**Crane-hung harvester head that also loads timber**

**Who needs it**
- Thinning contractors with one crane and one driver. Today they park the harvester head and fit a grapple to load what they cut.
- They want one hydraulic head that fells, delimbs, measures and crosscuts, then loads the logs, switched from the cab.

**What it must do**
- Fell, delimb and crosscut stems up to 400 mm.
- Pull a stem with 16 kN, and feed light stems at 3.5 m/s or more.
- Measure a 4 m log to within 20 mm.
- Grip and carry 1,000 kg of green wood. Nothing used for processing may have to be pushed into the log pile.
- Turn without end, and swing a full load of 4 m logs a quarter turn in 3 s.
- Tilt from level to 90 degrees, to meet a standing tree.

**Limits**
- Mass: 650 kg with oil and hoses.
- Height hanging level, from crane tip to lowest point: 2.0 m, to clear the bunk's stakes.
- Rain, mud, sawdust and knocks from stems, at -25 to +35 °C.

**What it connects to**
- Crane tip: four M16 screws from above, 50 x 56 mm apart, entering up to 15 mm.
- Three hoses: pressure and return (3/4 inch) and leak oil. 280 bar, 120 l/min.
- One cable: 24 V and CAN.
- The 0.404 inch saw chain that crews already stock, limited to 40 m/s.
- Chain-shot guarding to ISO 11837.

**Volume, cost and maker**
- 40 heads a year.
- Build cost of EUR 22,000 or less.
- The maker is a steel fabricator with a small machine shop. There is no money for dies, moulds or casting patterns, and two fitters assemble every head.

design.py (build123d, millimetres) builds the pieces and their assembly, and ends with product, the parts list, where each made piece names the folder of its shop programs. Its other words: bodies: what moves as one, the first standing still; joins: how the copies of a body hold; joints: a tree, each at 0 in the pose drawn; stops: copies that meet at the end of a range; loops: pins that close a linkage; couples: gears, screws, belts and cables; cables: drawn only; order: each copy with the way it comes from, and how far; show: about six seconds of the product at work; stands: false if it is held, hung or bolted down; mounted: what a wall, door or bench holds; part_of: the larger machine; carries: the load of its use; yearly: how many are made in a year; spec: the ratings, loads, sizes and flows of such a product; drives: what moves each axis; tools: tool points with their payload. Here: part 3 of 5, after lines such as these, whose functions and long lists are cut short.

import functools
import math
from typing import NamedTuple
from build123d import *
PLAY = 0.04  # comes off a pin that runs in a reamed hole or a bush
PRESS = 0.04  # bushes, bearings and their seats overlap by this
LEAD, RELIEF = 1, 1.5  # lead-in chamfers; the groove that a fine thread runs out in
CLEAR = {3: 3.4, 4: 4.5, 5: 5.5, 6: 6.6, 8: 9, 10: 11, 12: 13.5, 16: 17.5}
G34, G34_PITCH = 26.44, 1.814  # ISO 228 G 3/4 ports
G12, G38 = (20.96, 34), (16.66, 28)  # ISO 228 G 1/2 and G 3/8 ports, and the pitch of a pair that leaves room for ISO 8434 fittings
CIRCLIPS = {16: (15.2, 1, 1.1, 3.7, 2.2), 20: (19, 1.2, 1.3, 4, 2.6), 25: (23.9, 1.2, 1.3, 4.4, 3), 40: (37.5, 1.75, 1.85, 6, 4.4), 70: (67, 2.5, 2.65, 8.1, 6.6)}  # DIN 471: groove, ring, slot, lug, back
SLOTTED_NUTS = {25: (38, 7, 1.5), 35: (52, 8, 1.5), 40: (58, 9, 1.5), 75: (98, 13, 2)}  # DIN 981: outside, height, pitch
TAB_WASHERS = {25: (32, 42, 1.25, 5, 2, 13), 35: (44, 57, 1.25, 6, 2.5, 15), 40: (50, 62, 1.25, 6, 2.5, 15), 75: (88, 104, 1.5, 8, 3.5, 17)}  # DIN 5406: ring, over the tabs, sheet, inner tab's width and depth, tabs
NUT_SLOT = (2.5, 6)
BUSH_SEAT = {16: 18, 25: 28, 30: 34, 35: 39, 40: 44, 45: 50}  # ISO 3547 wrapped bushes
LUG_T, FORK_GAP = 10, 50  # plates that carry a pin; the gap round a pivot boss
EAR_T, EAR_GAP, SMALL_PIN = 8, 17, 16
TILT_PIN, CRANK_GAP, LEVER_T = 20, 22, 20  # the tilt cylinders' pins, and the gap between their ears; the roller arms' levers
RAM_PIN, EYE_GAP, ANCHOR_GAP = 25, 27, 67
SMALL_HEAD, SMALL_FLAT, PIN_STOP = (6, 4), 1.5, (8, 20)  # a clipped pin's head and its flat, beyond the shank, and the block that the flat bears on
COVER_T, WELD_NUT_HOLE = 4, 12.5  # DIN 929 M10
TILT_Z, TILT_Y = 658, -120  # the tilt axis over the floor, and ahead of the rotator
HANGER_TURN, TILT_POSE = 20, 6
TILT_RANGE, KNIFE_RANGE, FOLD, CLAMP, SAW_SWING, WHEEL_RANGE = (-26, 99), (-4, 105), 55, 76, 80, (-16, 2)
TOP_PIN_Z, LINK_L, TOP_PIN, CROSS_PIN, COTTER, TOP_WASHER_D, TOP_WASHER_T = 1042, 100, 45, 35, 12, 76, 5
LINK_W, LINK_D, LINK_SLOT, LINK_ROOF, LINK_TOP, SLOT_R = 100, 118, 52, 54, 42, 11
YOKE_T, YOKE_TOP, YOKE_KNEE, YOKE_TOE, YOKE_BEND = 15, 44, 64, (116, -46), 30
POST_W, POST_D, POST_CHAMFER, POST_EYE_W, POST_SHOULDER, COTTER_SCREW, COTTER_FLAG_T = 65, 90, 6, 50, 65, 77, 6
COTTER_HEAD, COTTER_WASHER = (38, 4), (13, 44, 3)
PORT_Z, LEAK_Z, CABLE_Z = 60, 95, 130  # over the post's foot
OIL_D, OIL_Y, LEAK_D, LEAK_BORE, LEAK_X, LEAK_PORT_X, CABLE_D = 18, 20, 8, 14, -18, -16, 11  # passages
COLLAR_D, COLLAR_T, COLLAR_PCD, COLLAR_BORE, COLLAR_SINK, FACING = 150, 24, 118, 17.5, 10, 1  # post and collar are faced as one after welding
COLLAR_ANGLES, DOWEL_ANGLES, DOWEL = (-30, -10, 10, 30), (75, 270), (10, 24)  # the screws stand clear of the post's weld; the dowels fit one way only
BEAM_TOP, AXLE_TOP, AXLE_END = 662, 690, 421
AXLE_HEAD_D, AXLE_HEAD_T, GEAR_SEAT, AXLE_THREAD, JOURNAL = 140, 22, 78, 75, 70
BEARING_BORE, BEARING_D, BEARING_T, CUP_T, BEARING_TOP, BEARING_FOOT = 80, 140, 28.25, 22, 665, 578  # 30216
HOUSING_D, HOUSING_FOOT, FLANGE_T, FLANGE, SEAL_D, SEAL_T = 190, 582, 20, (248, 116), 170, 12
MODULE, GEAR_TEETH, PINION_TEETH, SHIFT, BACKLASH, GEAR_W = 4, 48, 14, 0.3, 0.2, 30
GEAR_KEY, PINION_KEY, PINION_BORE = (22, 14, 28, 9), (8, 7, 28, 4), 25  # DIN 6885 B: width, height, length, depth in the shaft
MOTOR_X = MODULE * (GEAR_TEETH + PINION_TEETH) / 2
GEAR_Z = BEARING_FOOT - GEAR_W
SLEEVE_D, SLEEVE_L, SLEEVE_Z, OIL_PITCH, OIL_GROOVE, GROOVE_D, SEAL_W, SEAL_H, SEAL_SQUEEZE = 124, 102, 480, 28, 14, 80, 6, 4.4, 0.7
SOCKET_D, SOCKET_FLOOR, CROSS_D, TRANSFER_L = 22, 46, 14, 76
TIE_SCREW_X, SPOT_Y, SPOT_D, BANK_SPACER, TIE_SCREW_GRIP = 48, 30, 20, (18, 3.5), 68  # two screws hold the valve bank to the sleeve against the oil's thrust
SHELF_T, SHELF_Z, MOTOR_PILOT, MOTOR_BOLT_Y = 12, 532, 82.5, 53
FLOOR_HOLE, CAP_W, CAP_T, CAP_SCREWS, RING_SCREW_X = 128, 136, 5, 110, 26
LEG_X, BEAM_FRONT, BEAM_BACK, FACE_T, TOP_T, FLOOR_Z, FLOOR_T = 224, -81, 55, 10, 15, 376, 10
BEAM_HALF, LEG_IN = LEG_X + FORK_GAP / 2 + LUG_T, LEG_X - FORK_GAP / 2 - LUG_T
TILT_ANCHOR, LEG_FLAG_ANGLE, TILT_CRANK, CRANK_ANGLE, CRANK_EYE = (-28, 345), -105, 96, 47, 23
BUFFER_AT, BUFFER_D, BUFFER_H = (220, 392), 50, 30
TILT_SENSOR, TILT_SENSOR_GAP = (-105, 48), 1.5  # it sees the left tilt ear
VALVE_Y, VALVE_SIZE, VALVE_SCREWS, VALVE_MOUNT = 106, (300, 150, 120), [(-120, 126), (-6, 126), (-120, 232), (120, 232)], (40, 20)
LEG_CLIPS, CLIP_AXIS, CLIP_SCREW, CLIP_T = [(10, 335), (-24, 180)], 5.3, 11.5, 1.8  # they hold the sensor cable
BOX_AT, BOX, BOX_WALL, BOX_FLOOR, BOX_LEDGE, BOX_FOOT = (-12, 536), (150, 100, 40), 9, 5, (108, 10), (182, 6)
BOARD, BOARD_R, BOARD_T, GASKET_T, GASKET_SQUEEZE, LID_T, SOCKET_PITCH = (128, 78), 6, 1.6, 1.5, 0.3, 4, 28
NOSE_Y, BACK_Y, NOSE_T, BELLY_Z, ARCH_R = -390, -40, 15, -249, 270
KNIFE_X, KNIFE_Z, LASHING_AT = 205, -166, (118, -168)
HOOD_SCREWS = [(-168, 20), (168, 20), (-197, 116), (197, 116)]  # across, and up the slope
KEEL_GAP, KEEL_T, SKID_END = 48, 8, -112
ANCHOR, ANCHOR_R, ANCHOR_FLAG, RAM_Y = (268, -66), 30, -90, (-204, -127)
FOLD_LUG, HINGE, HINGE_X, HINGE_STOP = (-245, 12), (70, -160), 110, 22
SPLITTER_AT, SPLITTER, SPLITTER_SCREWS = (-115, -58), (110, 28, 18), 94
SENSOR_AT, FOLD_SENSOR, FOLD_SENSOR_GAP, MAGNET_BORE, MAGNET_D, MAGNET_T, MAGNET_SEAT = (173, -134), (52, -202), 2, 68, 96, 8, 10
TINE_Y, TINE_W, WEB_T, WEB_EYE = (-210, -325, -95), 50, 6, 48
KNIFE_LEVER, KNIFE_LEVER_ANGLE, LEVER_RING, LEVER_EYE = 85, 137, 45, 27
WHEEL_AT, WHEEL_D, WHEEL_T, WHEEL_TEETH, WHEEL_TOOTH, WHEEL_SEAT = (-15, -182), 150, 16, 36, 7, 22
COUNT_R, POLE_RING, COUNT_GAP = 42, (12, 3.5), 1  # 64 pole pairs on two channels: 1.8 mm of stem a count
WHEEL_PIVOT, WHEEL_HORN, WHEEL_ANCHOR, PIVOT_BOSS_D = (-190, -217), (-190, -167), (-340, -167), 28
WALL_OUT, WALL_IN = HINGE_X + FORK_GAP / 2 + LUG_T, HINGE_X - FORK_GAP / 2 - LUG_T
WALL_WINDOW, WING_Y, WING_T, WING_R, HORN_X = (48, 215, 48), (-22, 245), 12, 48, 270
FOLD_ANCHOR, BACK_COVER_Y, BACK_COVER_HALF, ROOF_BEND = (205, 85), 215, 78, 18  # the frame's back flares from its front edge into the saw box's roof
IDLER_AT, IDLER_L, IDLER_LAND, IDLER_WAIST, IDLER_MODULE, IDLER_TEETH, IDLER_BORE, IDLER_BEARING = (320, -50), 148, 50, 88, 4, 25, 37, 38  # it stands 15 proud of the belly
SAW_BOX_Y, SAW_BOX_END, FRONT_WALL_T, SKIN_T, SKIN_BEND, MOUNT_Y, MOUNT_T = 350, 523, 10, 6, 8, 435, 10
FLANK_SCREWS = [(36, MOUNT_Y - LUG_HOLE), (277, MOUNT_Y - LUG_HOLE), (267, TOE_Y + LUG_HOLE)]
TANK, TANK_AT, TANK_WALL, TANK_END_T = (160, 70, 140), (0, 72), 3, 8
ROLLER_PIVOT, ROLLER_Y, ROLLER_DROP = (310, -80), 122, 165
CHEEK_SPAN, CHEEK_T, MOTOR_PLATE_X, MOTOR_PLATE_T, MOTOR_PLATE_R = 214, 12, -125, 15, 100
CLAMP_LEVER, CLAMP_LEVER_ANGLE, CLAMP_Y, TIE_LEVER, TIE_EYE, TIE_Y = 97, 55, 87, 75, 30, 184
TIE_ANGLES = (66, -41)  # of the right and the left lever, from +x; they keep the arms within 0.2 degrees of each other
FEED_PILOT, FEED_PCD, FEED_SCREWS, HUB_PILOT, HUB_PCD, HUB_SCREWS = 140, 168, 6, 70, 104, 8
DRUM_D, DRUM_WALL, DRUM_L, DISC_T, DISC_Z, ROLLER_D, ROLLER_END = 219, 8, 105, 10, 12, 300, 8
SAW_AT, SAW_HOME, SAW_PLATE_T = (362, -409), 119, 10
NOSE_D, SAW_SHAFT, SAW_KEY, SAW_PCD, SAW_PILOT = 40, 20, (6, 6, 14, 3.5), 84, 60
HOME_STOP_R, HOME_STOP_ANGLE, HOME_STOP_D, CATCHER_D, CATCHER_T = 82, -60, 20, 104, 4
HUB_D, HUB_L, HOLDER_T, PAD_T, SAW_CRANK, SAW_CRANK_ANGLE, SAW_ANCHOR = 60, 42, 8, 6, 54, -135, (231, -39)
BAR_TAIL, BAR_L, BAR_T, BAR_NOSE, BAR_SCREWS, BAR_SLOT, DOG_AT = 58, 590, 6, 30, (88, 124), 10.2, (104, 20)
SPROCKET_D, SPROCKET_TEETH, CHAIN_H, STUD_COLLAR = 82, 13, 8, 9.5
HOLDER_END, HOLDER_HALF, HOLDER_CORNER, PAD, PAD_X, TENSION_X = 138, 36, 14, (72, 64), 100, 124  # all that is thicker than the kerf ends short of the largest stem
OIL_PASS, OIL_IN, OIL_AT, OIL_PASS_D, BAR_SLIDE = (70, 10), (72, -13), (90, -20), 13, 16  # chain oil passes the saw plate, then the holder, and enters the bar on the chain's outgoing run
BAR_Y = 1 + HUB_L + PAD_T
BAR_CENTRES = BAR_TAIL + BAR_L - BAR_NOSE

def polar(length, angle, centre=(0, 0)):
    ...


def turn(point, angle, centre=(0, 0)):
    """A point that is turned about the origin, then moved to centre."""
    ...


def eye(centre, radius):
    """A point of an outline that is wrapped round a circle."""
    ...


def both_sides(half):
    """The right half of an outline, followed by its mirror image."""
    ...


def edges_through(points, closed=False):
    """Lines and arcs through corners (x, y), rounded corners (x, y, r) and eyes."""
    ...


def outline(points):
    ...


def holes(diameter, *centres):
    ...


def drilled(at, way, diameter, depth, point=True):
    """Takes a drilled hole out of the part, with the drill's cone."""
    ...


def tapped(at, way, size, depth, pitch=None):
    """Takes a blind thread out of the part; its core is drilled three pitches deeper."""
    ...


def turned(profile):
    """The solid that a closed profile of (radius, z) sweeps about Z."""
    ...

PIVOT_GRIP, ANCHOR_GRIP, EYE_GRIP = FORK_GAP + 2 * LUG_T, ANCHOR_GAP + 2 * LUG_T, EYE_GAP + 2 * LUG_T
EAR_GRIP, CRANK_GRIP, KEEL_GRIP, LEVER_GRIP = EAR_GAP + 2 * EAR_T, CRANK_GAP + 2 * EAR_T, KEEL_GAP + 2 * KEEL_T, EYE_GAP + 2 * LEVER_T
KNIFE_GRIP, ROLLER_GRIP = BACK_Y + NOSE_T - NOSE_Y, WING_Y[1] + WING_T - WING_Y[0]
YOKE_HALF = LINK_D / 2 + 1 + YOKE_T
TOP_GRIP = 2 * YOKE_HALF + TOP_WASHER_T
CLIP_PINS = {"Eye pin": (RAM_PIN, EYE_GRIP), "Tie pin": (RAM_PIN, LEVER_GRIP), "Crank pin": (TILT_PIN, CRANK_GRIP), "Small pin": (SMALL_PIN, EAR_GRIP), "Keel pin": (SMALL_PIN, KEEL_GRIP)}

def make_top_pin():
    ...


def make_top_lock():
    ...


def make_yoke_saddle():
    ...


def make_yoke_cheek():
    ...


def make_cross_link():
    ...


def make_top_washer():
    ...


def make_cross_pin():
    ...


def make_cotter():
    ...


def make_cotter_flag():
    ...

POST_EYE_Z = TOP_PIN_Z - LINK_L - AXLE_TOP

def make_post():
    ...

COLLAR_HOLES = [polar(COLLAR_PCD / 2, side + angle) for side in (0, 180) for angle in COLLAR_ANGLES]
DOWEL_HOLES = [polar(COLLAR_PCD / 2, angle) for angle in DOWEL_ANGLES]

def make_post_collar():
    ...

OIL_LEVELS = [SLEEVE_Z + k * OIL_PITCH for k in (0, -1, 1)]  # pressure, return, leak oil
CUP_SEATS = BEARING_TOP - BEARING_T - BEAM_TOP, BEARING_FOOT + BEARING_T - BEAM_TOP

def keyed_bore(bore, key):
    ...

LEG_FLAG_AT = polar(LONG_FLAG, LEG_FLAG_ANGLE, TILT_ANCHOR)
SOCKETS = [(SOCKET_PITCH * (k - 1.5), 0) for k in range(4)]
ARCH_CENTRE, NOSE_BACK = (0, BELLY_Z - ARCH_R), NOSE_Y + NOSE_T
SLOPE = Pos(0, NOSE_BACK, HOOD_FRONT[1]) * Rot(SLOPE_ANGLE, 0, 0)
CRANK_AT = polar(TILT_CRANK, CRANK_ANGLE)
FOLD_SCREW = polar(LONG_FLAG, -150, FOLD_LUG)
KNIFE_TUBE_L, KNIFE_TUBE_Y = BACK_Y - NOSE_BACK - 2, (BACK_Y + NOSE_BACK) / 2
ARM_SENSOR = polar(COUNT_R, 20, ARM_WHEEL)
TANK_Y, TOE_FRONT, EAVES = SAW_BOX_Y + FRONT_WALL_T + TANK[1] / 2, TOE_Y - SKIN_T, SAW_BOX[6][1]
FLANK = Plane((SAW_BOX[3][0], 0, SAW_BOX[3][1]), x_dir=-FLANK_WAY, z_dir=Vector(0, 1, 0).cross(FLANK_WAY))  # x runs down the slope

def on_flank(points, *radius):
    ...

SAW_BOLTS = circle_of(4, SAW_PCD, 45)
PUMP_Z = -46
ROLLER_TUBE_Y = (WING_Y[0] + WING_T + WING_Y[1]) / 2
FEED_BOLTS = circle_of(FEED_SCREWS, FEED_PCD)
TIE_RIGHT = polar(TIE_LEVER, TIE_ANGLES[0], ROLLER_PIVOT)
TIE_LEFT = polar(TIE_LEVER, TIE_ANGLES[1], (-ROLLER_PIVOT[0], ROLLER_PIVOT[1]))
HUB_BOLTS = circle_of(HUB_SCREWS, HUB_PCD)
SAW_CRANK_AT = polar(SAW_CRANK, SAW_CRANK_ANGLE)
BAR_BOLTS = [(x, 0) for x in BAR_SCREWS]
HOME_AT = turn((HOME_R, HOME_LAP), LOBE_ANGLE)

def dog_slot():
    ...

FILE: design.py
def bar_pad(slotted):
    with BuildPart() as pad:
        with BuildSketch(Plane.XZ):
            with Locations((PAD_X, 0)):
                RectangleRounded(*PAD, 8)
            holes(CLEAR[10], *BAR_BOLTS)
            if slotted:
                dog_slot()
                with Locations(OIL_AT):
                    SlotCenterToCenter(BAR_SLIDE, 6, mode=Mode.SUBTRACT)
                add(outline([eye(OIL_IN, 2.5), eye((OIL_AT[0] - 4, OIL_AT[1]), 2.5)]), mode=Mode.SUBTRACT)
        extrude(amount=-PAD_T)
    return pad.part


def make_bar_seat():
    """Its slot leads chain oil from the holder to the bar's oil hole, wherever the bar is set."""
    return bar_pad(True)


def make_bar_clamp():
    return bar_pad(False)


DOG_L, DOG_SCREW, DOG_NOSE = 20, 10, HOLDER_T + PAD_T + BAR_T - 0.5
DOG = [(0, DOG_NOSE), (4.2, DOG_NOSE), (5, DOG_NOSE - 0.8), (5, 0), (8, 0), (8, LEAD - DOG_L), (8 - LEAD, -DOG_L), (0, -DOG_L)]


def make_tension_dog():
    """Its nose stands in the bar's adjusting hole, and a screw draws it outward."""
    with BuildPart() as dog:
        add(turned(DOG))
        drilled((8, 0, -DOG_SCREW), (-1, 0, 0), 8, 16, point=False)
    return dog.part


def make_tension_lug():
    with BuildPart() as lug:
        with BuildSketch():
            add(outline([(-10, 0), (10, 0), (10, 22, 8), (-10, 22, 8)]))
            holes(CLEAR[8], (0, DOG_SCREW))
        extrude(amount=EAR_T)
    return lug.part


SPROCKET_T = 16


def make_sprocket(keyed=True):
    """For 0.404 inch chain: its drive links drop into the notches."""
    step, tip = 360 / SPROCKET_TEETH, SPROCKET_D / 2
    tooth = [(tip - 8, -0.34), (tip, -0.14), (tip, 0.14), (tip - 8, 0.34)]
    with BuildPart() as sprocket:
        with BuildSketch():
            Polygon(*(polar(r, step * (k + part)) for k in range(SPROCKET_TEETH) for r, part in tooth), align=None)
            keyed_bore(SAW_SHAFT, SAW_KEY) if keyed else holes(SAW_SHAFT, (0, 0))
        extrude(amount=SPROCKET_T)
    return sprocket.part


def make_chain_catcher():
    """It clamps the sprocket, and stands over the chain so that a broken or thrown chain stays in its plane."""
    with BuildPart() as disc:
        with BuildSketch():
            Circle(CATCHER_D / 2)
            holes(CLEAR[8], (0, 0))
        extrude(amount=CATCHER_T)
    return disc.part


# ======== bought: fasteners, bushes and seals
HEX_HEADS = {6: (10, 4), 8: (13, 5.3), 10: (16, 6.4), 12: (18, 7.5)}  # ISO 4017: across flats, height


def ring(bore, outside, height):
    return turned([(bore / 2, 0), (outside / 2, 0), (outside / 2, height), (bore / 2, height)])


def hexagon(flats, z0, z1):
    """A hexagon with chamfered corners."""
    corner, bevel = flats / math.sqrt(3), 0.06 * flats
    with BuildPart() as prism:
        with BuildSketch(Plane.XY.offset(z0)):
            RegularPolygon(flats / 2, 6, major_radius=False)
        extrude(amount=z1 - z0)
        add(turned([(0, z0), (flats / 2 - 0.1, z0), (corner + 0.1, z0 + bevel), (corner + 0.1, z1 - bevel), (flats / 2 - 0.1, z1), (0, z1)]), mode=Mode.INTERSECT)
    return prism.part


def rod_along(start, way, diameter, length, mode=Mode.ADD):
    with Locations(Plane(start, z_dir=way)):
        Cylinder(diameter / 2, length, align=(Align.CENTER, Align.CENTER, Align.MIN), mode=mode)


def shank(size, length):
    return [(size / 2, 0), (size / 2, 0.6 - length), (size / 2 - 0.6, -length), (0, -length)]


def hex_bolt(size, length):
    with BuildPart() as bolt:
        add(hexagon(HEX_HEADS[size][0], 0, HEX_HEADS[size][1]))
        add(turned([(0, 0), *shank(size, length)]))
    return bolt.part


def socket_screw(size, length, head, height, key):
    with BuildPart() as screw:
        add(turned([(0, height), (head / 2 - 0.1 * height, height), (head / 2, 0.9 * height), (head / 2, 0), *shank(size, length)]))
        with BuildSketch(Plane.XY.offset(height)):
            RegularPolygon(key / 2, 6, major_radius=False)
        extrude(amount=-0.55 * height, mode=Mode.SUBTRACT)
    return screw.part


def make_countersunk_screw():
    with BuildPart() as screw:
        add(turned([(0, 0), (11.2, 0), (5, -6.2), *shank(10, 20)[1:]]))
        with BuildSketch():
            RegularPolygon(3, 6, major_radius=False)
        extrude(amount=-4.4, mode=Mode.SUBTRACT)
    return screw.part


def make_motor_nut():
    with BuildPart() as nut:
        add(hexagon(18, 0, 10.8))
        Hole(6)
    return nut.part


def make_weld_nut():
    with BuildPart() as nut:
        add(hexagon(17, 0, 8))
        rod_along((0, 0, 0), (0, 0, -1), WELD_NUT_HOLE - 0.2, 1.1)
        Hole(5)
    return nut.part


def slotted_nut(size):
    outside, height, _ = SLOTTED_NUTS[size]
    with BuildPart() as nut:
        add(turned([(size / 2, 0), (outside / 2, 0), (outside / 2, height - 2), (outside / 2 - 3, height), (size / 2, height)]))
        with PolarLocations(outside / 2, 4):
            Box(2 * NUT_SLOT[0], NUT_SLOT[1], 2 * height, mode=Mode.SUBTRACT)
    return nut.part


def tab_washer(size):
    """Its inner tab, and the outer one that is bent into the nut's slot, lie on +X."""
    rim, outside, sheet, tab, depth, count = TAB_WASHERS[size]
    bend, width = SLOTTED_NUTS[size][0] / 2 - NUT_SLOT[0] + 0.2, NUT_SLOT[1] - 1
    with BuildPart() as washer:
        with BuildSketch():
            Circle(rim / 2)
            for k in range(count):
                Rectangle(outside / 2 if k else bend + sheet, width, rotation=360 * k / count, align=(Align.MIN, Align.CENTER))
            holes(size + 0.1, (0, 0))
            with Locations((size / 2 - depth, 0)):
                Rectangle(depth + 1, tab - 0.2, align=(Align.MIN, Align.CENTER))
        extrude(amount=sheet)
        with Locations((bend, 0, sheet)):
            Box(sheet, width, 3, align=(Align.MIN, Align.CENTER, Align.MIN))
    return washer.part


def make_dowel():
    r, length = DOWEL[0] / 2, DOWEL[1]
    return turned([(0, 0), (r - LEAD, 0), (r, LEAD), (r, length - LEAD), (r - LEAD, length), (0, length)])


def circlip(size):
    groove, thickness, _, lug, back = CIRCLIPS[size]
    with BuildPart() as clip:
        with BuildSketch():
            with Locations((0, 0.2 * back)):
                Circle(groove / 2 + 0.8 * back)
            with Locations((0, -0.3 * groove)):
                Rectangle(2.7 * lug, groove, align=(Align.CENTER, Align.MAX))
            Circle(groove / 2 + lug, mode=Mode.INTERSECT)
            Circle(groove / 2, mode=Mode.SUBTRACT)
            Rectangle(0.9 * lug, groove, align=(Align.CENTER, Align.MAX), mode=Mode.SUBTRACT)
            holes(0.4 * lug, *both_sides([(0.9 * lug, -groove / 2 - 0.35 * lug)]))
        extrude(amount=thickness)
    return clip.part


def parallel_key(key):
    """It lies along z on x = 0."""
    with BuildPart() as bar:
        with BuildSketch(Plane.YZ):
            Rectangle(key[0], key[2])
        extrude(amount=key[1])
    return bar.part


def bush(size, length):
    with BuildPart() as sleeve:
        add(ring(size, BUSH_SEAT[size] + PRESS, length))
    return sleeve.part


def o_ring(bore, cord):
    with BuildPart() as seal:
        Torus((bore + cord) / 2, cord / 2)
    return seal.part


def grommet(hole, bore, lip):
    """For a plate that lies between z = 0 and LUG_T."""
    half = [(bore / 2, 0), (bore / 2 + 1, -2), (hole / 2 + lip, -2), (hole / 2 + lip, 0), (hole / 2, 0)]
    return turned([*half, *((r, LUG_T - z) for r, z in reversed(half))])


P_CLIP_D = 6  # diameter of the cable, pipe or hose that it holds
P_CLIP_W = 12  # width of the steel band
P_CLIP_T = 0.8  # thickness of the band
P_CLIP_LINER = 1.5  # thickness of the rubber under the band
P_CLIP_BEND = 1.5  # inner radius of the upper leg's bend
P_CLIP_HOLE = 5.3  # screw hole
P_CLIP_HX = 11.5  # from the bundle's axis to the screw
P_CLIP_END = 17.5  # from the bundle's axis to the legs' end
P_CLIP_RUN = 4.0  # straight rubber on the lower leg
P_CLIP_ARC = 275  # how far the rubber goes round the loop
P_CLIP_WIDE = 14.4  # width over the rubber


def make_p_clip_band():
    r, b = P_CLIP_D / 2 + P_CLIP_LINER + P_CLIP_T / 2, P_CLIP_BEND + P_CLIP_T / 2  # to the middle of the band: the loop, the upper leg's bend
    zl, zu = r + P_CLIP_T / 2, 1.5 * P_CLIP_T + 0.2
    fall = math.asin((zl - zu - b) / (r + b))
    xb = (r + b) * math.cos(fall)
    deg = math.degrees(fall)
    with BuildPart() as band:
        with BuildLine(Plane.XZ) as path:
            Line((P_CLIP_END, P_CLIP_T / 2), (0, P_CLIP_T / 2))
            CenterArc((0, zl), r, -90, -270 - deg)
            CenterArc((xb, zu + b), b, 180 - deg, 90 + deg)
            Line((xb, zu), (P_CLIP_END, zu))
        with BuildSketch(Plane(origin=(P_CLIP_END, 0, P_CLIP_T / 2), x_dir=(0, 1, 0), z_dir=(-1, 0, 0))):
            Rectangle(P_CLIP_W, P_CLIP_T)
        sweep(path=path.line)
        with Locations((P_CLIP_HX, 0)):
            Cylinder(P_CLIP_HOLE / 2, 10, mode=Mode.SUBTRACT)
        fillet(band.edges().filter_by(Axis.Z).group_by(Axis.X)[-1], 0.4 * P_CLIP_W)  # the legs' rounded ends
    return band.part


def make_p_clip_liner():
    r = P_CLIP_D / 2 + P_CLIP_LINER  # the band's inside
    zl = r + P_CLIP_T
    with BuildPart() as liner:
        with BuildSketch(Plane.YZ) as channel:  # a channel that grips the band's edges
            with Locations((0, (P_CLIP_T + P_CLIP_LINER - 0.8) / 2)):
                Rectangle(P_CLIP_WIDE, P_CLIP_T + P_CLIP_LINER + 0.8)
            with Locations((0, P_CLIP_T / 2)):
                Rectangle(P_CLIP_W + 0.1, P_CLIP_T + 0.1, mode=Mode.SUBTRACT)
            with Locations((0, -0.5)):
                Rectangle(P_CLIP_W - 4, 1.2, mode=Mode.SUBTRACT)
        extrude(amount=P_CLIP_RUN)
        revolve(channel.sketch, axis=Axis((0, 0, zl), (0, 1, 0)), revolution_arc=P_CLIP_ARC)
        split(bisect_by=Plane.XY)  # the screw presses the lips flat on the face below
    return liner.part


def make_shaft_seal():
    bore, outside = AXLE_HEAD_D / 2, SEAL_D / 2
    return turned([(bore, 3), (bore + 3, 0), (bore + 5, 0), (bore + 4, SEAL_T - 3), (outside - 3, SEAL_T - 3), (outside - 3, 0), (outside, 0), (outside, SEAL_T), (bore + 1, SEAL_T), (bore, 5)])


RACE = (BEARING_D / 2 - 11.8, BEARING_D / 2 - 5.5)


def make_bearing_cup():
    return turned([(RACE[0], 0), (BEARING_D / 2 - 2, 0), (BEARING_D / 2, 2), (BEARING_D / 2, CUP_T), (RACE[1], CUP_T)])


def make_bearing_cone():
    """The inner ring, with its rollers drawn as their envelope."""
    race = lambda z: (RACE[0] + (RACE[1] - RACE[0]) * z / CUP_T - 0.04, z)
    return turned([(BEARING_BORE / 2, 2.25), (45, 2.25), (45, 5), race(3), race(21), (51, 24), (51, BEARING_T), (BEARING_BORE / 2 + 2, BEARING_T), (BEARING_BORE / 2, BEARING_T - 2)])


def make_grease_nipple():
    with BuildPart() as nipple:
        add(turned([(0, 10.5), (2, 10.5), (3.25, 8.5), (2.3, 6), (3, 3), *shank(8, 5.5)]))
        add(hexagon(9, 0, 3))
    return nipple.part


def make_buffer():
    with BuildPart() as buffer:
        add(turned([(0, BUFFER_H), (BUFFER_D / 2 - 3, BUFFER_H), (BUFFER_D / 2, BUFFER_H - 3), (BUFFER_D / 2, 0), *shank(10, 10)]))
    return buffer.part


def make_valve_mount():
    """It stands on z = 0, with a tapped hole below and a stud above."""
    r, height = VALVE_MOUNT[0] / 2, VALVE_MOUNT[1]
    return turned([(5, 0), (r, 0), (r, height), (5, height), (5, height + 13.4), (4.4, height + 14), (0, height + 14), (0, 12), (5, 12)])


LASHING_WIRE, LASHING_SIZE, KEEPER_W = 10, (44, 60), 26


def make_lashing_ring():
    """It hangs from its straight top, which lies along x."""
    half = LASHING_SIZE[0] / 2
    path = Wire(edges_through([(-half, 0, 8), (-half, -LASHING_SIZE[1], half - 1), (half, -LASHING_SIZE[1], half - 1), (half, 0, 8)], closed=True))
    with BuildPart() as loop:
        with BuildSketch(Plane(path @ 0, z_dir=path % 0)):
            Circle(LASHING_WIRE / 2)
        sweep(path=path)
    return loop.part


def make_lashing_keeper():
    with BuildPart() as keeper:
        with BuildSketch(Plane.YZ):
            add(outline([(-15, 0), (15, 0), (12, 17, 9), (-12, 17, 9)]))
            add(outline([(-5.4, -1), (5.4, -1), eye((0, 5.4), 5.4)]), mode=Mode.SUBTRACT)
        extrude(amount=KEEPER_W / 2, both=True)
    return keeper.part


# ======== bought: hydraulics
ELBOW_OUT, ELBOW_UP, LEAK_OUT, LEAK_UP = 90, 60, 34, 44


def make_hose_elbow():
    """A straight stud, a swivel nut and an elbow with the hose's ferrule; the hose leaves along x."""
    with BuildPart() as elbow:
        add(turned([(0, ELBOW_OUT + 12), (13, ELBOW_OUT + 12), (13, 48), (16, 48), (16, 0), *shank(G34, 14)]))
        for flats, start, end in (36, 0, 10), (41, 13, 38), (32, 50, 70), (28, ELBOW_OUT - 16, ELBOW_OUT + 14):
            add(hexagon(flats, start, end))
        rod_along((0, 0, ELBOW_OUT), (1, 0, 0), 24, ELBOW_UP)
        rod_along((24, 0, ELBOW_OUT), (1, 0, 0), 31, ELBOW_UP - 24)
        drilled((0, 0, -14), (0, 0, 1), 15, ELBOW_OUT + 16)
        drilled((ELBOW_UP, 0, ELBOW_OUT), (-1, 0, 0), 14, ELBOW_UP, point=False)
    return elbow.part


def make_leak_elbow():
    with BuildPart() as elbow:
        add(turned([(0, LEAK_OUT + 8), (8, LEAK_OUT + 8), (8, 0), *shank(14, 10)]))
        add(hexagon(19, 0, 16))
        rod_along((0, 0, LEAK_OUT), (-1, 0, 0), 15, LEAK_UP)
        rod_along((-18, 0, LEAK_OUT), (-1, 0, 0), 21, LEAK_UP - 18)
        drilled((0, 0, -10), (0, 0, 1), 7, LEAK_OUT + 12)
        drilled((-LEAK_UP, 0, LEAK_OUT), (1, 0, 0), 6, LEAK_UP, point=False)
    return elbow.part


def make_cable_gland():
    with BuildPart() as gland:
        add(turned([(0, 22), (8, 22), (11, 18), (11, 0), *shank(20, 8)]))
        add(hexagon(24, 0, 4))
        add(hexagon(24, 8, 17))
        Hole(5.1)
    return gland.part


class Ram(NamedTuple):
    """A welded cylinder: its base pin lies along y, and its rod points along x."""
    bore: float
    rod: float
    tube: float
    pin: float
    base_w: float
    closed: float
    stroke: float
    ports: tuple  # the way they face
    port_x: tuple
    shank: float = 0  # lengthens both eyes
    nipples: tuple = (None, None)  # the way they face on the base's eye and the rod's; an eye without one is lined, or greased through its pin

    @property
    def neck(self):
        return 33 if self.pin == RAM_PIN else 20

    @property
    def front(self):
        return self.closed - self.neck - self.shank - 4

    @property
    def piston(self):
        """Where it begins and ends when the cylinder is closed."""
        return tuple(self.neck + self.shank + self.bore * part for part in (0.25, 0.85))

    def port(self, number):
        """The mouth of the base's port (0) or the rod side's (1)."""
        return Vector(self.port_x[number], 0, 0) + Vector(self.ports) * (self.tube / 2 + 2.5)


TILT_RAM = Ram(40, 20, 48, TILT_PIN, FORK_GAP - 2, 260, 170, (0, 0, -1), (36, 62), nipples=((0, 0, -1), (0, 0, -1)))

KNIFE_RAM = Ram(50, 25, 60, RAM_PIN, EYE_GAP - 2, 409, 140, (0, 0, 1), (110, 136), nipples=(None, (1, 0, 0)))
FOLD_RAM = Ram(50, 25, 60, RAM_PIN, EYE_GAP - 2, 364, 165, (0, 0, 1), (60, 86), nipples=(None, (0, 0, 1)))
CLAMP_RAM = Ram(50, 25, 60, RAM_PIN, EYE_GAP - 2, 492, 240, (0, 0, 1), (292, 316), 55)
SAW_RAM = Ram(25, 14, 32, SMALL_PIN, EAR_GAP - 2, 199, 72, (0, 0, 1), (32, 56))
WHEEL_RAM = Ram(25, 14, 32, SMALL_PIN, KEEL_GAP - 2, 148, 16, (0, 1, 0), (48, 80))
EYE_FLAT, SHANK_D, SHANK_COLLAR = 11, 38, (44, 8)  # a long eye is flat between the levers, and round from its collar on


def ram_eye(ram, x, way, width):
    radius, neck = 29 + 2 * way if ram.pin == RAM_PIN else ram.pin * 0.75 + 2, way * (ram.neck + min(ram.shank, EYE_FLAT))
    with BuildPart() as end:
        with BuildSketch(Plane.XZ):
            add(outline([eye((x, 0), radius), (x + way * (radius + 1), -0.7 * ram.rod), (x + neck + way, -0.7 * ram.rod), (x + neck + way, 0.7 * ram.rod), (x + way * (radius + 1), 0.7 * ram.rod)]))
        extrude(amount=min(width, ram.tube * 0.6) / 2, both=True)
        rod_along((x, -width / 2, 0), (0, 1, 0), 2 * radius, width)
        if ram.shank:
            rod_along((x + neck, 0, 0), (way, 0, 0), SHANK_D, ram.shank - EYE_FLAT + 1)
            rod_along((x + neck, 0, 0), (way, 0, 0), *SHANK_COLLAR)
        if nipple := ram.nipples[way < 0]:
            add(Plane(Vector(x, 0, 0) + Vector(nipple) * radius, z_dir=nipple) * make_grease_nipple())
        rod_along((x, -width / 2, 0), (0, 1, 0), ram.pin + 0.04, width, Mode.SUBTRACT)
    return end.part


def barrel(ram):
    with BuildPart() as tube:
        rod_along((ram.front, 0, 0), (-1, 0, 0), ram.tube, ram.front - ram.neck - ram.shank)
        chamfer(tube.edges().filter_by(GeomType.CIRCLE), ram.tube / 20)
        add(ram_eye(ram, 0, 1, ram.base_w))
        for number in (0, 1):
            rod_along(ram.port(number), -Vector(ram.ports), 0.4 * ram.tube, 8)
            drilled(ram.port(number), -Vector(ram.ports), 0.22 * ram.tube, 3.5, point=False)
        rod_along((ram.piston[0], 0, 0), (1, 0, 0), ram.bore, ram.piston[1] - ram.piston[0] + ram.stroke, Mode.SUBTRACT)
        rod_along((ram.piston[0], 0, 0), (1, 0, 0), ram.rod + 0.1, ram.closed, Mode.SUBTRACT)
    return tube.part


def piston_rod(ram):
    """Drawn where it stands when the cylinder is closed."""
    with BuildPart() as rod:
        rod_along((ram.piston[0], 0, 0), (1, 0, 0), ram.bore - 0.1, ram.piston[1] - ram.piston[0])
        rod_along((ram.piston[0], 0, 0), (1, 0, 0), ram.rod, ram.front - ram.piston[0] + 6)
    return rod.part


def rod_eye(ram):
    with BuildPart() as end:
        add(ram_eye(ram, ram.closed, -1, {RAM_PIN: EYE_GAP, TILT_PIN: CRANK_GAP, SMALL_PIN: EAR_GAP}[ram.pin] - 1 - (ram.pin != TILT_PIN)))
        add(piston_rod(ram), mode=Mode.SUBTRACT)
    return end.part


HOLDING_VALVE = (50, 30, 38)


def make_holding_valve():
    """It stands on the fold cylinder's ports."""
    with BuildPart() as block:
        Box(*HOLDING_VALVE, align=(Align.CENTER, Align.CENTER, Align.MIN))
        chamfer(block.edges().filter_by(Axis.Z), 4)
        add(hexagon(19, HOLDING_VALVE[2], HOLDING_VALVE[2] + 14))
        for x in (-12, 12):
            drilled((x, HOLDING_VALVE[1] / 2, HOLDING_VALVE[2] / 2), (0, -1, 0), 13, 8)
    return block.part


ORBIT_L, ORBIT_STEP = 112, GEAR_Z - SHELF_Z


def make_rotator_motor():
    """An orbital motor with a two-bolt SAE A flange on z = 0."""
    with BuildPart() as motor:
        add(turned([(0, -ORBIT_L), (38, -ORBIT_L), (42, 4 - ORBIT_L), (42, 0), (MOTOR_PILOT / 2, 0), (MOTOR_PILOT / 2, 6), (15.05, 6), (15.05, -40), (0, -40)]))
        with BuildSketch():
            add(outline([eye((0, -MOTOR_BOLT_Y), 14), eye((0, 0), 46), eye((0, MOTOR_BOLT_Y), 14), eye((0, 0), 46)]))
            holes(CLEAR[12], (0, -MOTOR_BOLT_Y), (0, MOTOR_BOLT_Y))
            holes(30.1, (0, 0))
        extrude(amount=-SHELF_T)
        with Locations((0, 38, -68)):  # ports
            Box(56, 20, 50)
        for side in (-1, 1):
            drilled((side * G38[1] / 2, 48, -68), (0, -1, 0), G38[0], 10)
    return motor.part


def motor_shaft(d, collar, tail, shoulder, end, key, key_z):
    """A keyed shaft with an M8 thread in its end."""
    with BuildPart() as shaft:
        add(turned([(0, tail), (collar / 2, tail), (collar / 2, shoulder), (d / 2 - 0.01, shoulder), (d / 2 - 0.01, end - 0.5), (d / 2 - 0.5, end), (0, end)]))
        with Locations((d / 2 - key[3], 0, key_z)):
            add(parallel_key(key), mode=Mode.SUBTRACT)
        tapped((0, 0, end), (0, 0, -1), 8, 16)
    return shaft.part


def make_rotator_shaft():
    return motor_shaft(PINION_BORE, 30, -39.8, ORBIT_STEP, ORBIT_STEP + GEAR_W - 0.5, PINION_KEY, ORBIT_STEP + GEAR_W / 2)


FEED_L, FEED_FLANGE_T, FEED_TAIL = 155, 16, 55


def make_feed_motor():
    """An orbital wheel motor with a disc valve; its flange bears on z = 0."""
    body = FEED_L - FEED_FLANGE_T - 2
    with BuildPart() as motor:
        add(turned([(0, -FEED_TAIL), (FEED_PILOT / 2 - 12, -FEED_TAIL), (FEED_PILOT / 2, 12 - FEED_TAIL), (FEED_PILOT / 2, 0), (95, 0), (95, FEED_FLANGE_T), (73, FEED_FLANGE_T), (73, body - 40),
                    (62, body - 6), (62, body), (30.05, body), (30.05, 40), (0, 40)]))
        for x, y in FEED_BOLTS:
            drilled((x, y, 0), (0, 0, 1), CLEAR[12], FEED_FLANGE_T, point=False)
        for side in (-1, 1):  # ports
            drilled((side * G12[1] / 2, -FEED_PILOT / 2, -FEED_TAIL / 2), (0, 1, 0), G12[0], 16)
    return motor.part


def make_feed_shaft():
    with BuildPart() as shaft:
        add(turned([(0, 40.2), (30, 40.2), (30, FEED_L - FEED_FLANGE_T), (65, FEED_L - FEED_FLANGE_T), (65, FEED_L), (HUB_PILOT / 2, FEED_L), (HUB_PILOT / 2, FEED_L + 7), (HUB_PILOT / 2 - LEAD, FEED_L + 8), (0, FEED_L + 8)]))
        for x, y in HUB_BOLTS:
            drilled((x, y, FEED_L), (0, 0, -1), 12, FEED_FLANGE_T, point=False)
    return shaft.part


NOSE_L, SAW_BEND, SAW_BODY = HUB_L + 5, Vector(0, 0, -1).rotate(Axis.Y, -40), 62
NOSE_CLIP, SAW_PORT = 1 + HUB_L + 0.3, Vector(78, 0, -78)


def make_saw_motor():
    """A bent-axis saw motor; the bar holder swings on its nose, which begins on z = 0."""
    groove, _, slot = CIRCLIPS[NOSE_D][:3]
    nose, back = (NOSE_D - PLAY) / 2, -SAW_PLATE_T - 14
    with BuildPart() as motor:
        add(turned([(0, back - 14), (40, back - 14), (40, back), (50, back), (50, -SAW_PLATE_T), (SAW_PILOT / 2, -SAW_PLATE_T), (SAW_PILOT / 2, 0.8), (nose, 0.8), (nose, NOSE_CLIP), (groove / 2, NOSE_CLIP),
                    (groove / 2, NOSE_CLIP + slot), (nose, NOSE_CLIP + slot), (nose, NOSE_L), (14.05, NOSE_L), (14.05, 0), (0, 0)]))
        rod_along((0, 0, back - 14), SAW_BEND, 70, SAW_BODY)
        for x, y in SAW_BOLTS:
            drilled((x, y, -SAW_PLATE_T), (0, 0, -1), 8, 12, point=False)
        with Locations(SAW_PORT):
            Box(40, 60, 30, align=(Align.MAX, Align.CENTER, Align.CENTER))
        for side in (-1, 1):
            drilled(SAW_PORT + (0, side * G12[1] / 2, 0), (-1, 0, 0), G12[0], 14)
    return motor.part


SPROCKET_Y = BAR_Y - 1
SAW_SHAFT_END = SPROCKET_Y + SPROCKET_T - 1  # short of the catcher, which clamps the sprocket


def make_saw_shaft():
    return motor_shaft(SAW_SHAFT, 28, 0.2, SPROCKET_Y, SAW_SHAFT_END, SAW_KEY, SPROCKET_Y + SAW_KEY[2] / 2)


COILS, ACCUMULATOR = [(32 * (k - 3.5), y) for k in range(8) for y in (21, 63)], (64, 114)  # its diameter, and how far it stands from the inlet face
VALVE_Z, COIL_H = FLOOR_Z + FLOOR_T + VALVE_MOUNT[1], 56
# pairs of work ports: upright in the front face, at x and z; and in the underside, at x and y, lying at an angle to x
FRONT_PORTS = {"right knife": ((-134, 34), G38), "left feed": ((-98, 34), G12), "saw swing": ((-62, 34), G38), "left tilt": ((-134, 90), G38), "fold": ((-103, 90), G38),
               "clamp": ((-72, 90), G38), "wheel": ((72, 90), G38), "rotator": ((103, 90), G38), "right tilt": ((134, 90), G38)}
LOWER_PORTS = {"right feed": ((34, 34), G12, 90), "left knife": ((72, 34), G38, 90), "saw": ((124, 18), G12, 0)}


def make_valve_bank():
    """A manifold with sixteen coils and an accumulator; it stands on z = 0 with its inlet face on y = 0."""
    with BuildPart() as bank:
        Box(*VALVE_SIZE, align=(Align.CENTER, Align.MIN, Align.MIN))
        chamfer(bank.edges().filter_by(Axis.Z), 2)
        with Locations(*((x, y, VALVE_SIZE[2]) for x, y in COILS)):
            Cylinder(14, COIL_H, align=(Align.CENTER, Align.CENTER, Align.MIN))
        rod_along((0, ACCUMULATOR[1], VALVE_SIZE[2]), (0, 0, 1), ACCUMULATOR[0], COIL_H + 6)
        fillet(bank.edges().group_by(Axis.Z)[-1], ACCUMULATOR[0] / 3)
        for level in OIL_LEVELS:
            drilled((0, 0, level - VALVE_Z), (0, 1, 0), SOCKET_D, SOCKET_FLOOR + TRANSFER_L + 1 - VALVE_Y, point=False)
            drilled((0, 0, level - VALVE_Z), (0, 1, 0), CROSS_D, 40)
        for side in (-1, 1):
            for (x, z), (d, pitch) in FRONT_PORTS.values():
                drilled((x, 0, z + side * pitch / 2), (0, 1, 0), d, 12)
            for centre, (d, pitch), angle in LOWER_PORTS.values():
                drilled((*polar(side * pitch / 2, angle, centre), 0), (0, 0, 1), d, 12)
            drilled((side * TIE_SCREW_X, 0, SLEEVE_Z - VALVE_Z), (0, 1, 0), CLEAR[10], VALVE_SIZE[1])
            drilled((side * TIE_SCREW_X, TIE_SCREW_GRIP, SLEEVE_Z - VALVE_Z), (0, 1, 0), COLLAR_BORE, VALVE_SIZE[1])
        for x, y in VALVE_SCREWS:
            tapped((x, y - VALVE_Y, 0), (0, 0, 1), 10, 16)
    return bank.part


PUMP_OUTLET, BANJO_OUTLET = (20, 0, 22), (12, 0, 7)


def make_oil_pump():
    with BuildPart() as pump:
        add(turned([(0, 70), (14, 70), (16, 68), (16, 10), (8, 10), *shank(16, 10)]))
        add(hexagon(27, 0, 10))
        rod_along((0, 0, PUMP_OUTLET[2]), (1, 0, 0), 10, PUMP_OUTLET[0])
    return pump.part


def make_oil_banjo():
    with BuildPart() as banjo:
        add(turned([(0, 12), (6, 12), (6, 0), *shank(6, 6)]))
        add(hexagon(10, 12, 16))
        rod_along((0, 0, BANJO_OUTLET[2]), (1, 0, 0), 8, BANJO_OUTLET[0])
        drilled((0, 0, -6), (0, 0, 1), 3, 14)
        drilled(BANJO_OUTLET, (-1, 0, 0), 3, BANJO_OUTLET[0], point=False)
    return banjo.part


def make_filler_plug():
    with BuildPart() as plug:
        add(turned([(0, 4), (16, 4), (16, 0), *shank(G34, 12)]))
        with BuildSketch(Plane.XY.offset(4)):
            RegularPolygon(6, 6, major_radius=False)
        extrude(amount=-8, mode=Mode.SUBTRACT)
    return plug.part


# ======== bought: bar and chain, which lie in XZ about the sprocket
CHAIN_SLOPE = math.degrees(math.asin((SPROCKET_D / 2 - BAR_NOSE) / BAR_CENTRES))


def chain_track(more):
    return outline([eye((0, 0), SPROCKET_D / 2 + more), eye((BAR_CENTRES, 0), BAR_NOSE + more)])


def make_saw_bar():
    with BuildPart() as bar:
        with BuildSketch(Plane.XZ):
            add(chain_track(-0.04))
            Rectangle(2 * BAR_TAIL, 2 * SPROCKET_D, mode=Mode.SUBTRACT)
            with Locations((sum(BAR_SCREWS) / 2, 0)):
                SlotCenterToCenter(BAR_SCREWS[1] - BAR_SCREWS[0] + BAR_SLIDE + 4, BAR_SLOT, mode=Mode.SUBTRACT)
            holes(10.2, DOG_AT)
            holes(5, OIL_AT)
        extrude(amount=BAR_T / 2, both=True)
        with BuildSketch(Plane.XZ):  # the nose wheel's room, round its rivet
            with Locations((BAR_CENTRES, 0)):
                Circle(BAR_NOSE + 3)
            holes(20, (BAR_CENTRES, 0))
        extrude(amount=1.1, both=True, mode=Mode.SUBTRACT)
    return bar.part


def make_saw_chain():
    """The run on +z cuts, and is drawn toward the sprocket."""
    run, pitch = BAR_CENTRES * math.cos(math.radians(CHAIN_SLOPE)), 4 * 10.26
    cutter = [(0, 4), (3, CHAIN_H), (14, CHAIN_H - 1.5), (18, 4)]
    with BuildPart() as chain:
        with BuildSketch(Plane.XZ):
            add(chain_track(5))
            add(chain_track(0), mode=Mode.SUBTRACT)
            for side in (-1, 1):
                for k in range(int(run / pitch)):
                    add(outline([turn((pitch * (k + 0.5) + side * (x - 9), side * (SPROCKET_D / 2 + y)), -side * CHAIN_SLOPE) for x, y in cutter]))
            for centre, radius, middle in ((0, 0), SPROCKET_D / 2, 180), ((BAR_CENTRES, 0), BAR_NOSE, 0):
                for k in (-1, 0, 1):
                    add(outline([polar(radius + y, middle + math.degrees((pitch * k + 9 - x) / (radius + 5)), centre) for x, y in cutter]))
        extrude(amount=BAR_T / 2 - 0.2, both=True)
    return chain.part


# ======== bought: electrics
RING_H, RING_TOP = 36, AXLE_END - FLOOR_Z


def make_slip_ring():
    with BuildPart() as stator:
        add(turned([(0, 0), (34, 0), (34, 8), (20, 8), (20, RING_H), (8.05, RING_H), (8.05, 8), (0, 8)]))
        for x in (-RING_SCREW_X, RING_SCREW_X):
            drilled((x, 0, 0), (0, 0, 1), 6, 8, point=False)
    return stator.part


def make_slip_ring_rotor():
    with BuildPart() as rotor:
        add(turned([(0, 8.2), (8, 8.2), (8, RING_TOP), (6, RING_TOP), (6, RING_TOP + 9), (0, RING_TOP + 9)]))
        add(hexagon(17, RING_H + 1, RING_TOP))
    return rotor.part


SENSOR_L, HOME_SENSOR_L, SENSOR_NUT_T = 22, 50, 4


def sensor(length):
    """An M12 x 1 barrel with its face on z = 0."""
    return turned([(0, 0), (5.5, 0), (6, 0.5), (6, length), (0, length)])


def make_sensor_nut():
    with BuildPart() as nut:
        add(hexagon(17, 0, SENSOR_NUT_T))
        Hole(6)
    return nut.part


def make_sensor_splitter():
    with BuildPart() as splitter:
        with BuildSketch():
            SlotOverall(*SPLITTER[:2])
            holes(CLEAR[6], *both_sides([(SPLITTER_SCREWS / 2, 0)]))
        extrude(amount=SPLITTER[2])
    return splitter.part


def make_panel_socket():
    return turned([(0, -5), (6, -5), (6, 4), (10, 4), (10, 0), (8, 0), (8, -15), (4, -15), (4, -19), (0, -19)])


PLUG_BEND, PLUG_ARM = 26, 29


def make_cable_plug():
    with BuildPart() as plug:
        add(turned([(0, 0), (6, 0), (6, 8.5), (10, 8.5), (10, 14), (9.5, 14), (9.5, 35.5), (0, 35.5)]))
        rod_along((0, 0, PLUG_BEND), (1, 0, 0), 15, PLUG_ARM)
    return plug.part


# ======== places
X, Y, Z = Vector(1, 0, 0), Vector(0, 1, 0), Vector(0, 0, 1)
SIDES = (1, -1)  # right, left
BRACKET = Pos(0, 0, TILT_Z)
HANGER = BRACKET * Rot(0, 0, HANGER_TURN)
LINK, POST = HANGER * Pos(0, 0, TOP_PIN_Z), HANGER * Pos(0, 0, AXLE_TOP)
ORBIT = BRACKET * Pos(MOTOR_X, 0, SHELF_Z)
PINION = ORBIT * Rot(0, 0, 180 - (HANGER_TURN - 180 / GEAR_TEETH) * GEAR_TEETH / PINION_TEETH)
MODULE_BOX = BRACKET * Plane((-LEG_IN, *BOX_AT), x_dir=Z, z_dir=X).location
BODY = BRACKET * Pos(0, TILT_Y, 0) * Rot(-TILT_POSE, 0, 0)
WHEEL_ARM = BODY * Pos(0, *WHEEL_PIVOT)
FRAME = BODY * Pos(0, *HINGE) * Rot(FOLD, 0, 0)
SAW = FRAME * Pos(SAW_AT[0], MOUNT_Y + MOUNT_T + SAW_PLATE_T, SAW_AT[1]) * Rot(0, -SAW_HOME, 0)
OIL_TANK = FRAME * Pos(TANK_AT[0], TANK_Y, TANK_AT[1])


def aim(at, way, across=None):
    """Puts a piece's origin at a point, its z along way and its x along across."""
    return Plane(at, x_dir=across, z_dir=way).location


def spot(place, *at):
    return (place * Pos(*at)).position


def heading(place, way):
    return spot(place, way) - place.position


def at(piece, places):
    return [place * piece for place in places]


def knife_arm(side, y=0):
    return BODY * Pos(side * KNIFE_X, y, KNIFE_Z) * Rot(0, 0, 90 - 90 * side)


def roller_arm(side, y=ROLLER_Y):
    return FRAME * Pos(side * ROLLER_PIVOT[0], y, ROLLER_PIVOT[1]) * Rot(0, 0, 90 - 90 * side)


def feed_motor(side):
    return roller_arm(side) * aim((MOTOR_PLATE_X, 0, -ROLLER_DROP), -X, Y)


def roller(side):
    return feed_motor(side) * aim((0, 0, FEED_L + DISC_T + DISC_Z), -Z, X)


def fork(place, gap, thickness):
    """Two plates that grow along x, on either side of a gap."""
    return [place * Pos(x, 0, 0) for x in (gap / 2, -gap / 2 - thickness)]


def both_ends(place, length):
    """Pieces that point inward from the ends of a length that is centred on z = 0."""
    return [place * aim(Z * side * length / 2, -Z * side) for side in SIDES]


def clip_seat(pin, grip):
    return pin * aim(-Z * (grip / 2 + 0.45), -Z)


def stop_seat(pin, d, grip):
    return pin * Pos(d / 2 + SMALL_FLAT + 0.3, 0, grip / 2)


def washer_seat(pin, grip):
    return pin * aim((0, 0, -grip), -Z, Y)


def nuts(size, seats):
    return at(slotted_nut(size), [seat * Pos(0, 0, TAB_WASHERS[size][2]) for seat in seats])


def levers(arm, y, angle, thickness=LEVER_T):
    return [arm(y + side * (EYE_GAP + thickness) / 2) * Rot(0, -angle, 0) for side in SIDES]


def slanted(start, end):
    """Lays a piece's x from start toward end, in the XZ plane."""
    return Pos(start[0], 0, start[1]) * Rot(0, -math.degrees(math.atan2(end[1] - start[1], end[0] - start[0])), 0)


class Stroke(NamedTuple):
    """A cylinder between two pins."""
    ram: Ram
    base: Vector
    tip: Vector
    pin: Vector

    @property
    def barrel(self):
        return aim(self.base, (self.tip - self.base).cross(self.pin), self.tip - self.base)

    @property
    def out(self):
        return (self.tip - self.base).length - self.ram.closed

    @property
    def rod(self):
        return self.barrel * Pos(self.out, 0, 0)


def in_plane(point, y=0):
    return point[0], y, point[1]


BODY_Y, BODY_Z, FRAME_Y, FRAME_Z = heading(BODY, Y), heading(BODY, Z), heading(FRAME, Y), heading(FRAME, Z)
KNIFE_EYES = [knife_arm(side, y) * Pos(in_plane(polar(KNIFE_LEVER, KNIFE_LEVER_ANGLE))) for side, y in zip(SIDES, RAM_Y[::-1])]
CLAMP_EYES = [roller_arm(side, CLAMP_Y) * Pos(in_plane(polar(CLAMP_LEVER, CLAMP_LEVER_ANGLE))) for side in SIDES]
TILT_STROKES = [Stroke(TILT_RAM, spot(BRACKET, side * LEG_X, *TILT_ANCHOR), spot(BODY, side * LEG_X, *CRANK_AT), X) for side in SIDES]
KNIFE_STROKES = [Stroke(KNIFE_RAM, spot(BODY, -side * ANCHOR[0], y, ANCHOR[1]), end.position, BODY_Y * side) for side, y, end in zip(SIDES, RAM_Y[::-1], KNIFE_EYES)]
FOLD_STROKE = Stroke(FOLD_RAM, spot(BODY, 0, *FOLD_LUG), spot(FRAME, 0, *FOLD_ANCHOR), -X)
CLAMP_STROKE = Stroke(CLAMP_RAM, CLAMP_EYES[1].position, CLAMP_EYES[0].position, FRAME_Y)
SAW_RAM_Y = STUD_COLLAR + (EAR_GAP - 1) / 2
SAW_STROKE = Stroke(SAW_RAM, spot(SAW, in_plane(SAW_ANCHOR, SAW_RAM_Y)), spot(SAW, in_plane(SAW_CRANK_AT, SAW_RAM_Y)), -FRAME_Y)
WHEEL_STROKE = Stroke(WHEEL_RAM, spot(BODY, 0, *WHEEL_ANCHOR), spot(BODY, 0, *WHEEL_HORN), X)

TOP_PIN_AT = LINK * aim((0, YOKE_HALF, 0), Y)
PIVOT_PINS = [*(BODY * aim((side * BEAM_HALF, 0, 0), X * side) for side in SIDES), *(FRAME * aim((side * WALL_OUT, 0, 0), X * side) for side in SIDES)]
PIVOT_BOSSES = [*(BODY * aim((side * LEG_X, 0, 0), X) for side in SIDES), *(BODY * aim((side * HINGE_X, *HINGE), X) for side in SIDES)]
KNIFE_PINS = [BODY * aim((side * KNIFE_X, NOSE_Y, KNIFE_Z), -Y, Z) for side in SIDES]
KNIFE_TUBES = [BODY * aim((side * KNIFE_X, KNIFE_TUBE_Y, KNIFE_Z), Y, X * side) for side in SIDES]
ROLLER_PINS = [FRAME * aim((side * ROLLER_PIVOT[0], WING_Y[0], ROLLER_PIVOT[1]), -Y) for side in SIDES]
ROLLER_TUBES = [roller_arm(side, ROLLER_TUBE_Y) * aim((0, 0, 0), Y) for side in SIDES]
IDLER_AXLE, IDLER_PLACE = FRAME * aim((-WALL_OUT, *IDLER_AT), -X), FRAME * aim((0, *IDLER_AT), X)
TOP_SEAT, AXLE_SEAT = washer_seat(TOP_PIN_AT, TOP_GRIP), HANGER * aim((0, 0, GEAR_Z), -Z, -X)
M25_SEATS = [*(washer_seat(pin, PIVOT_GRIP) for pin in PIVOT_PINS), washer_seat(IDLER_AXLE, 2 * WALL_OUT)]
M35_SEATS = [*(washer_seat(pin, KNIFE_GRIP) for pin in KNIFE_PINS), *(washer_seat(pin, ROLLER_GRIP) for pin in ROLLER_PINS)]
# a flag lies on z = 0, and its screw is along x
LEG_FLAGS = [BRACKET * aim((side * BEAM_HALF, *TILT_ANCHOR), X * side, Vector(0, *LEG_FLAG_AT) - (0, *TILT_ANCHOR)) for side in SIDES]
ANCHOR_FLAGS = [*(BODY * aim((-side * ANCHOR[0], y + side * ANCHOR_GRIP / 2, ANCHOR[1]), Y * side, in_plane(polar(1, 90 + side * (90 - ANCHOR_FLAG)))) for side, y in zip(SIDES, RAM_Y[::-1])),
                BODY * aim((-ANCHOR_GRIP / 2, *FOLD_LUG), -X, Vector(0, *FOLD_SCREW) - (0, *FOLD_LUG))]
LEVER_FLAGS = [end * aim((0, -side * LEVER_GRIP / 2, 0), -Y * side, in_plane(polar(-1, CLAMP_LEVER_ANGLE))) for side, end in zip(SIDES, CLAMP_EYES)]
COTTER_FLAG = POST * aim((0, -POST_D / 2, POST_EYE_Z), -Y, -Z)
# a clipped pin's head lies on +z, and its flat and stop on +x
EYE_PINS = [*(end * aim((0, 0, 0), Y, in_plane(polar(-1, KNIFE_LEVER_ANGLE))) for end in KNIFE_EYES), FRAME * aim((0, *FOLD_ANCHOR), X, -Z)]
TIE_PINS = [FRAME * aim(in_plane(end, TIE_Y), Y * side, in_plane(polar(-1, angle))) for side, end, angle in zip(SIDES, (TIE_RIGHT, TIE_LEFT), TIE_ANGLES)]
CRANK_PINS = [BODY * aim((side * LEG_X, *CRANK_AT), X, (0, *polar(-1, CRANK_ANGLE))) for side in SIDES]
SMALL_PINS = [BODY * aim((0, *WHEEL_HORN), X, -Z), BODY * aim((0, *WHEEL_AT), X, -Y)]
KEEL_PINS = [BODY * aim((0, *point), X, Y * side) for side, point in zip(SIDES, (WHEEL_PIVOT, WHEEL_ANCHOR))]
CLIPPED_PINS = [(pin, *CLIP_PINS[name]) for name, pins in zip(CLIP_PINS, (EYE_PINS, TIE_PINS, CRANK_PINS, SMALL_PINS, KEEL_PINS)) for pin in pins]
HOLDER_Y = 1 + HUB_L - HOLDER_T
STUDS = [SAW * aim(in_plane(SAW_ANCHOR), Y), SAW * aim(in_plane(SAW_CRANK_AT, HOLDER_Y), -Y)]
SAW_MOTOR, BAR = SAW * aim((0, 0, 0), Y, X), SAW * Pos(0, BAR_Y + BAR_T / 2, 0)
TINES = [knife_arm(side, y) for side, y in zip((1, -1, -1), TINE_Y)]
ARCH = BODY * aim((0, NOSE_BACK, ARCH_CENTRE[1]), -Y, Z)
LASHINGS = [BODY * aim((side * LASHING_AT[0], NOSE_Y, LASHING_AT[1]), -Y, X) for side in SIDES]
FRONT_COVER = BRACKET * Pos(0, BEAM_FRONT, 0)
TRANSFERS = [BRACKET * aim((0, SOCKET_FLOOR + 0.5 + TRANSFER_L / 2, level), Y) for level in OIL_LEVELS]
BEARINGS = [BRACKET * aim((0, 0, BEAM_TOP + seat), Z * side) for seat, side in zip(CUP_SEATS, SIDES)]
ELBOWS = [POST * aim((side * POST_W / 2, side * OIL_Y, PORT_Z), X * side, Z) for side in SIDES]
LEAK_ELBOW, GLAND = POST * aim((LEAK_PORT_X, POST_D / 2, LEAK_Z), Y, -Z), POST * aim((0, POST_D / 2, CABLE_Z), Y)
LID_TOP = BOX[2] + GASKET_T - GASKET_SQUEEZE + LID_T
PLUGS = [MODULE_BOX * aim((x, y, LID_TOP - 4.5), Z, -Y) for x, y in SOCKETS]
TILT_SENSOR_X = CRANK_GAP / 2 + EAR_T + TILT_SENSOR_GAP - LEG_X
FOLD_SENSOR_OUT = (FORK_GAP - EAR_GAP) / 2 - EAR_T - FOLD_SENSOR_GAP  # from the hinge lug toward the frame's wall
# a sensor's face, and the thickness from there to its nut
SENSORS = [*((BODY * aim((side * SENSOR_AT[0], BACK_Y, SENSOR_AT[1]), Y), NOSE_T) for side in SIDES), (WHEEL_ARM * aim((EAR_GAP / 2 + COUNT_GAP, *ARM_SENSOR), X), EAR_T - COUNT_GAP),
           (BODY * aim((HINGE_X + FORK_GAP / 2 - FOLD_SENSOR_GAP, *FOLD_SENSOR), -X), FOLD_SENSOR_OUT - SENSOR_NUT_T), (SAW * aim(in_plane(HOME_AT, HOLDER_Y - 2), -Y), HOLDER_Y - 2 - SENSOR_NUT_T),
           (BRACKET * aim((TILT_SENSOR_X, *TILT_SENSOR), X), -LEG_IN - TILT_SENSOR_X)]
PUMP, BANJO = OIL_TANK * aim((TANK[0] / 2 + TANK_END_T, 0, PUMP_Z), X, -Z), SAW * aim(in_plane(OIL_IN, HOLDER_Y), -Y, Z)
CABLE_CLIPS = [BRACKET * aim((-LEG_IN, *place), X, -Y) for place in LEG_CLIPS]
# a cover's screws, on the face of the sheet that it lies on
HOOD_HOLES = [BODY * SLOPE * Pos(x, y) for x, y in HOOD_SCREWS]
FLANK_HOLES = [FRAME * FLANK.location * Pos(x, y) * Rot(0, 0, 180 * (y > SAW_BOX_Y)) for x, y in on_flank(FLANK_SCREWS)]
HOLDING_VALVE_AT = FOLD_STROKE.barrel * Pos((FOLD_RAM.port(0) + FOLD_RAM.port(1)) / 2)
SPLITTER_PLACE = BODY * aim(in_plane(SPLITTER_AT, BACK_Y + NOSE_T), Y, X)
BANK = BRACKET * Pos(0, VALVE_Y, VALVE_Z)
BANK_TIES = [BRACKET * aim((side * TIE_SCREW_X, SPOT_Y, SLEEVE_Z), Y) for side in SIDES]
SEAL_COVER = BRACKET * Pos(0, 0, BEAM_TOP + FLANGE_T)


if __name__ == "__main__":
    assembly = Compound(children=[
        # hanger
        LINK * make_yoke_saddle(),  # Yoke saddle-1
        *at(make_yoke_cheek(), [LINK * Pos(0, y, 0) for y in (-YOKE_HALF, YOKE_HALF - YOKE_T)]),  # Yoke cheek
        TOP_PIN_AT * make_top_pin(),  # Top pin-1
        TOP_PIN_AT * Pos(0, 0, -TOP_GRIP) * make_top_washer(),  # Top washer-1
        TOP_PIN_AT * make_top_lock(),  # Top lock-1
        TOP_SEAT * tab_washer(40),  # Tab washer M40-1
        *nuts(40, [TOP_SEAT]),  # Nut M40
        LINK * make_cross_link(),  # Cross link-1
        *at(bush(TOP_PIN, 40), both_ends(LINK * aim((0, 0, 0), Y), LINK_D)),  # Top bush
        *at(bush(CROSS_PIN, 20), both_ends(LINK * aim((0, 0, -LINK_L), X), LINK_W - 4)),  # Cross bush
        POST * aim((LINK_W / 2, 0, POST_EYE_Z), X, Z) * make_cross_pin(),  # Cross pin-1
        COTTER_FLAG * Pos(0, 0, COTTER_FLAG_T) * make_cotter(),  # Cotter-1
        COTTER_FLAG * make_cotter_flag(),  # Cotter flag-1
        COTTER_FLAG * Pos(COTTER_SCREW, 0, COTTER_FLAG_T) * ring(*COTTER_WASHER),  # Cotter washer-1
        COTTER_FLAG * Pos(COTTER_SCREW, 0, COTTER_FLAG_T + COTTER_WASHER[2]) * socket_screw(12, 25, 18, 12, 10),  # Cotter screw-1
        POST * make_post(),  # Post-1
        POST * make_post_collar(),  # Post collar-1
        *at(socket_screw(10, 25, 16, 10, 8), [POST * Pos(x, y, COLLAR_T - COLLAR_SINK) for x, y in COLLAR_HOLES]),  # Collar screw
        *at(make_dowel(), [POST * Pos(x, y, -DOWEL[1] / 2) for x, y in DOWEL_HOLES]),  # Collar dowel
        *at(make_hose_elbow(), ELBOWS),  # Hose elbow
        LEAK_ELBOW * make_leak_elbow(),  # Leak elbow-1
        GLAND * make_cable_gland(),  # Cable gland-1
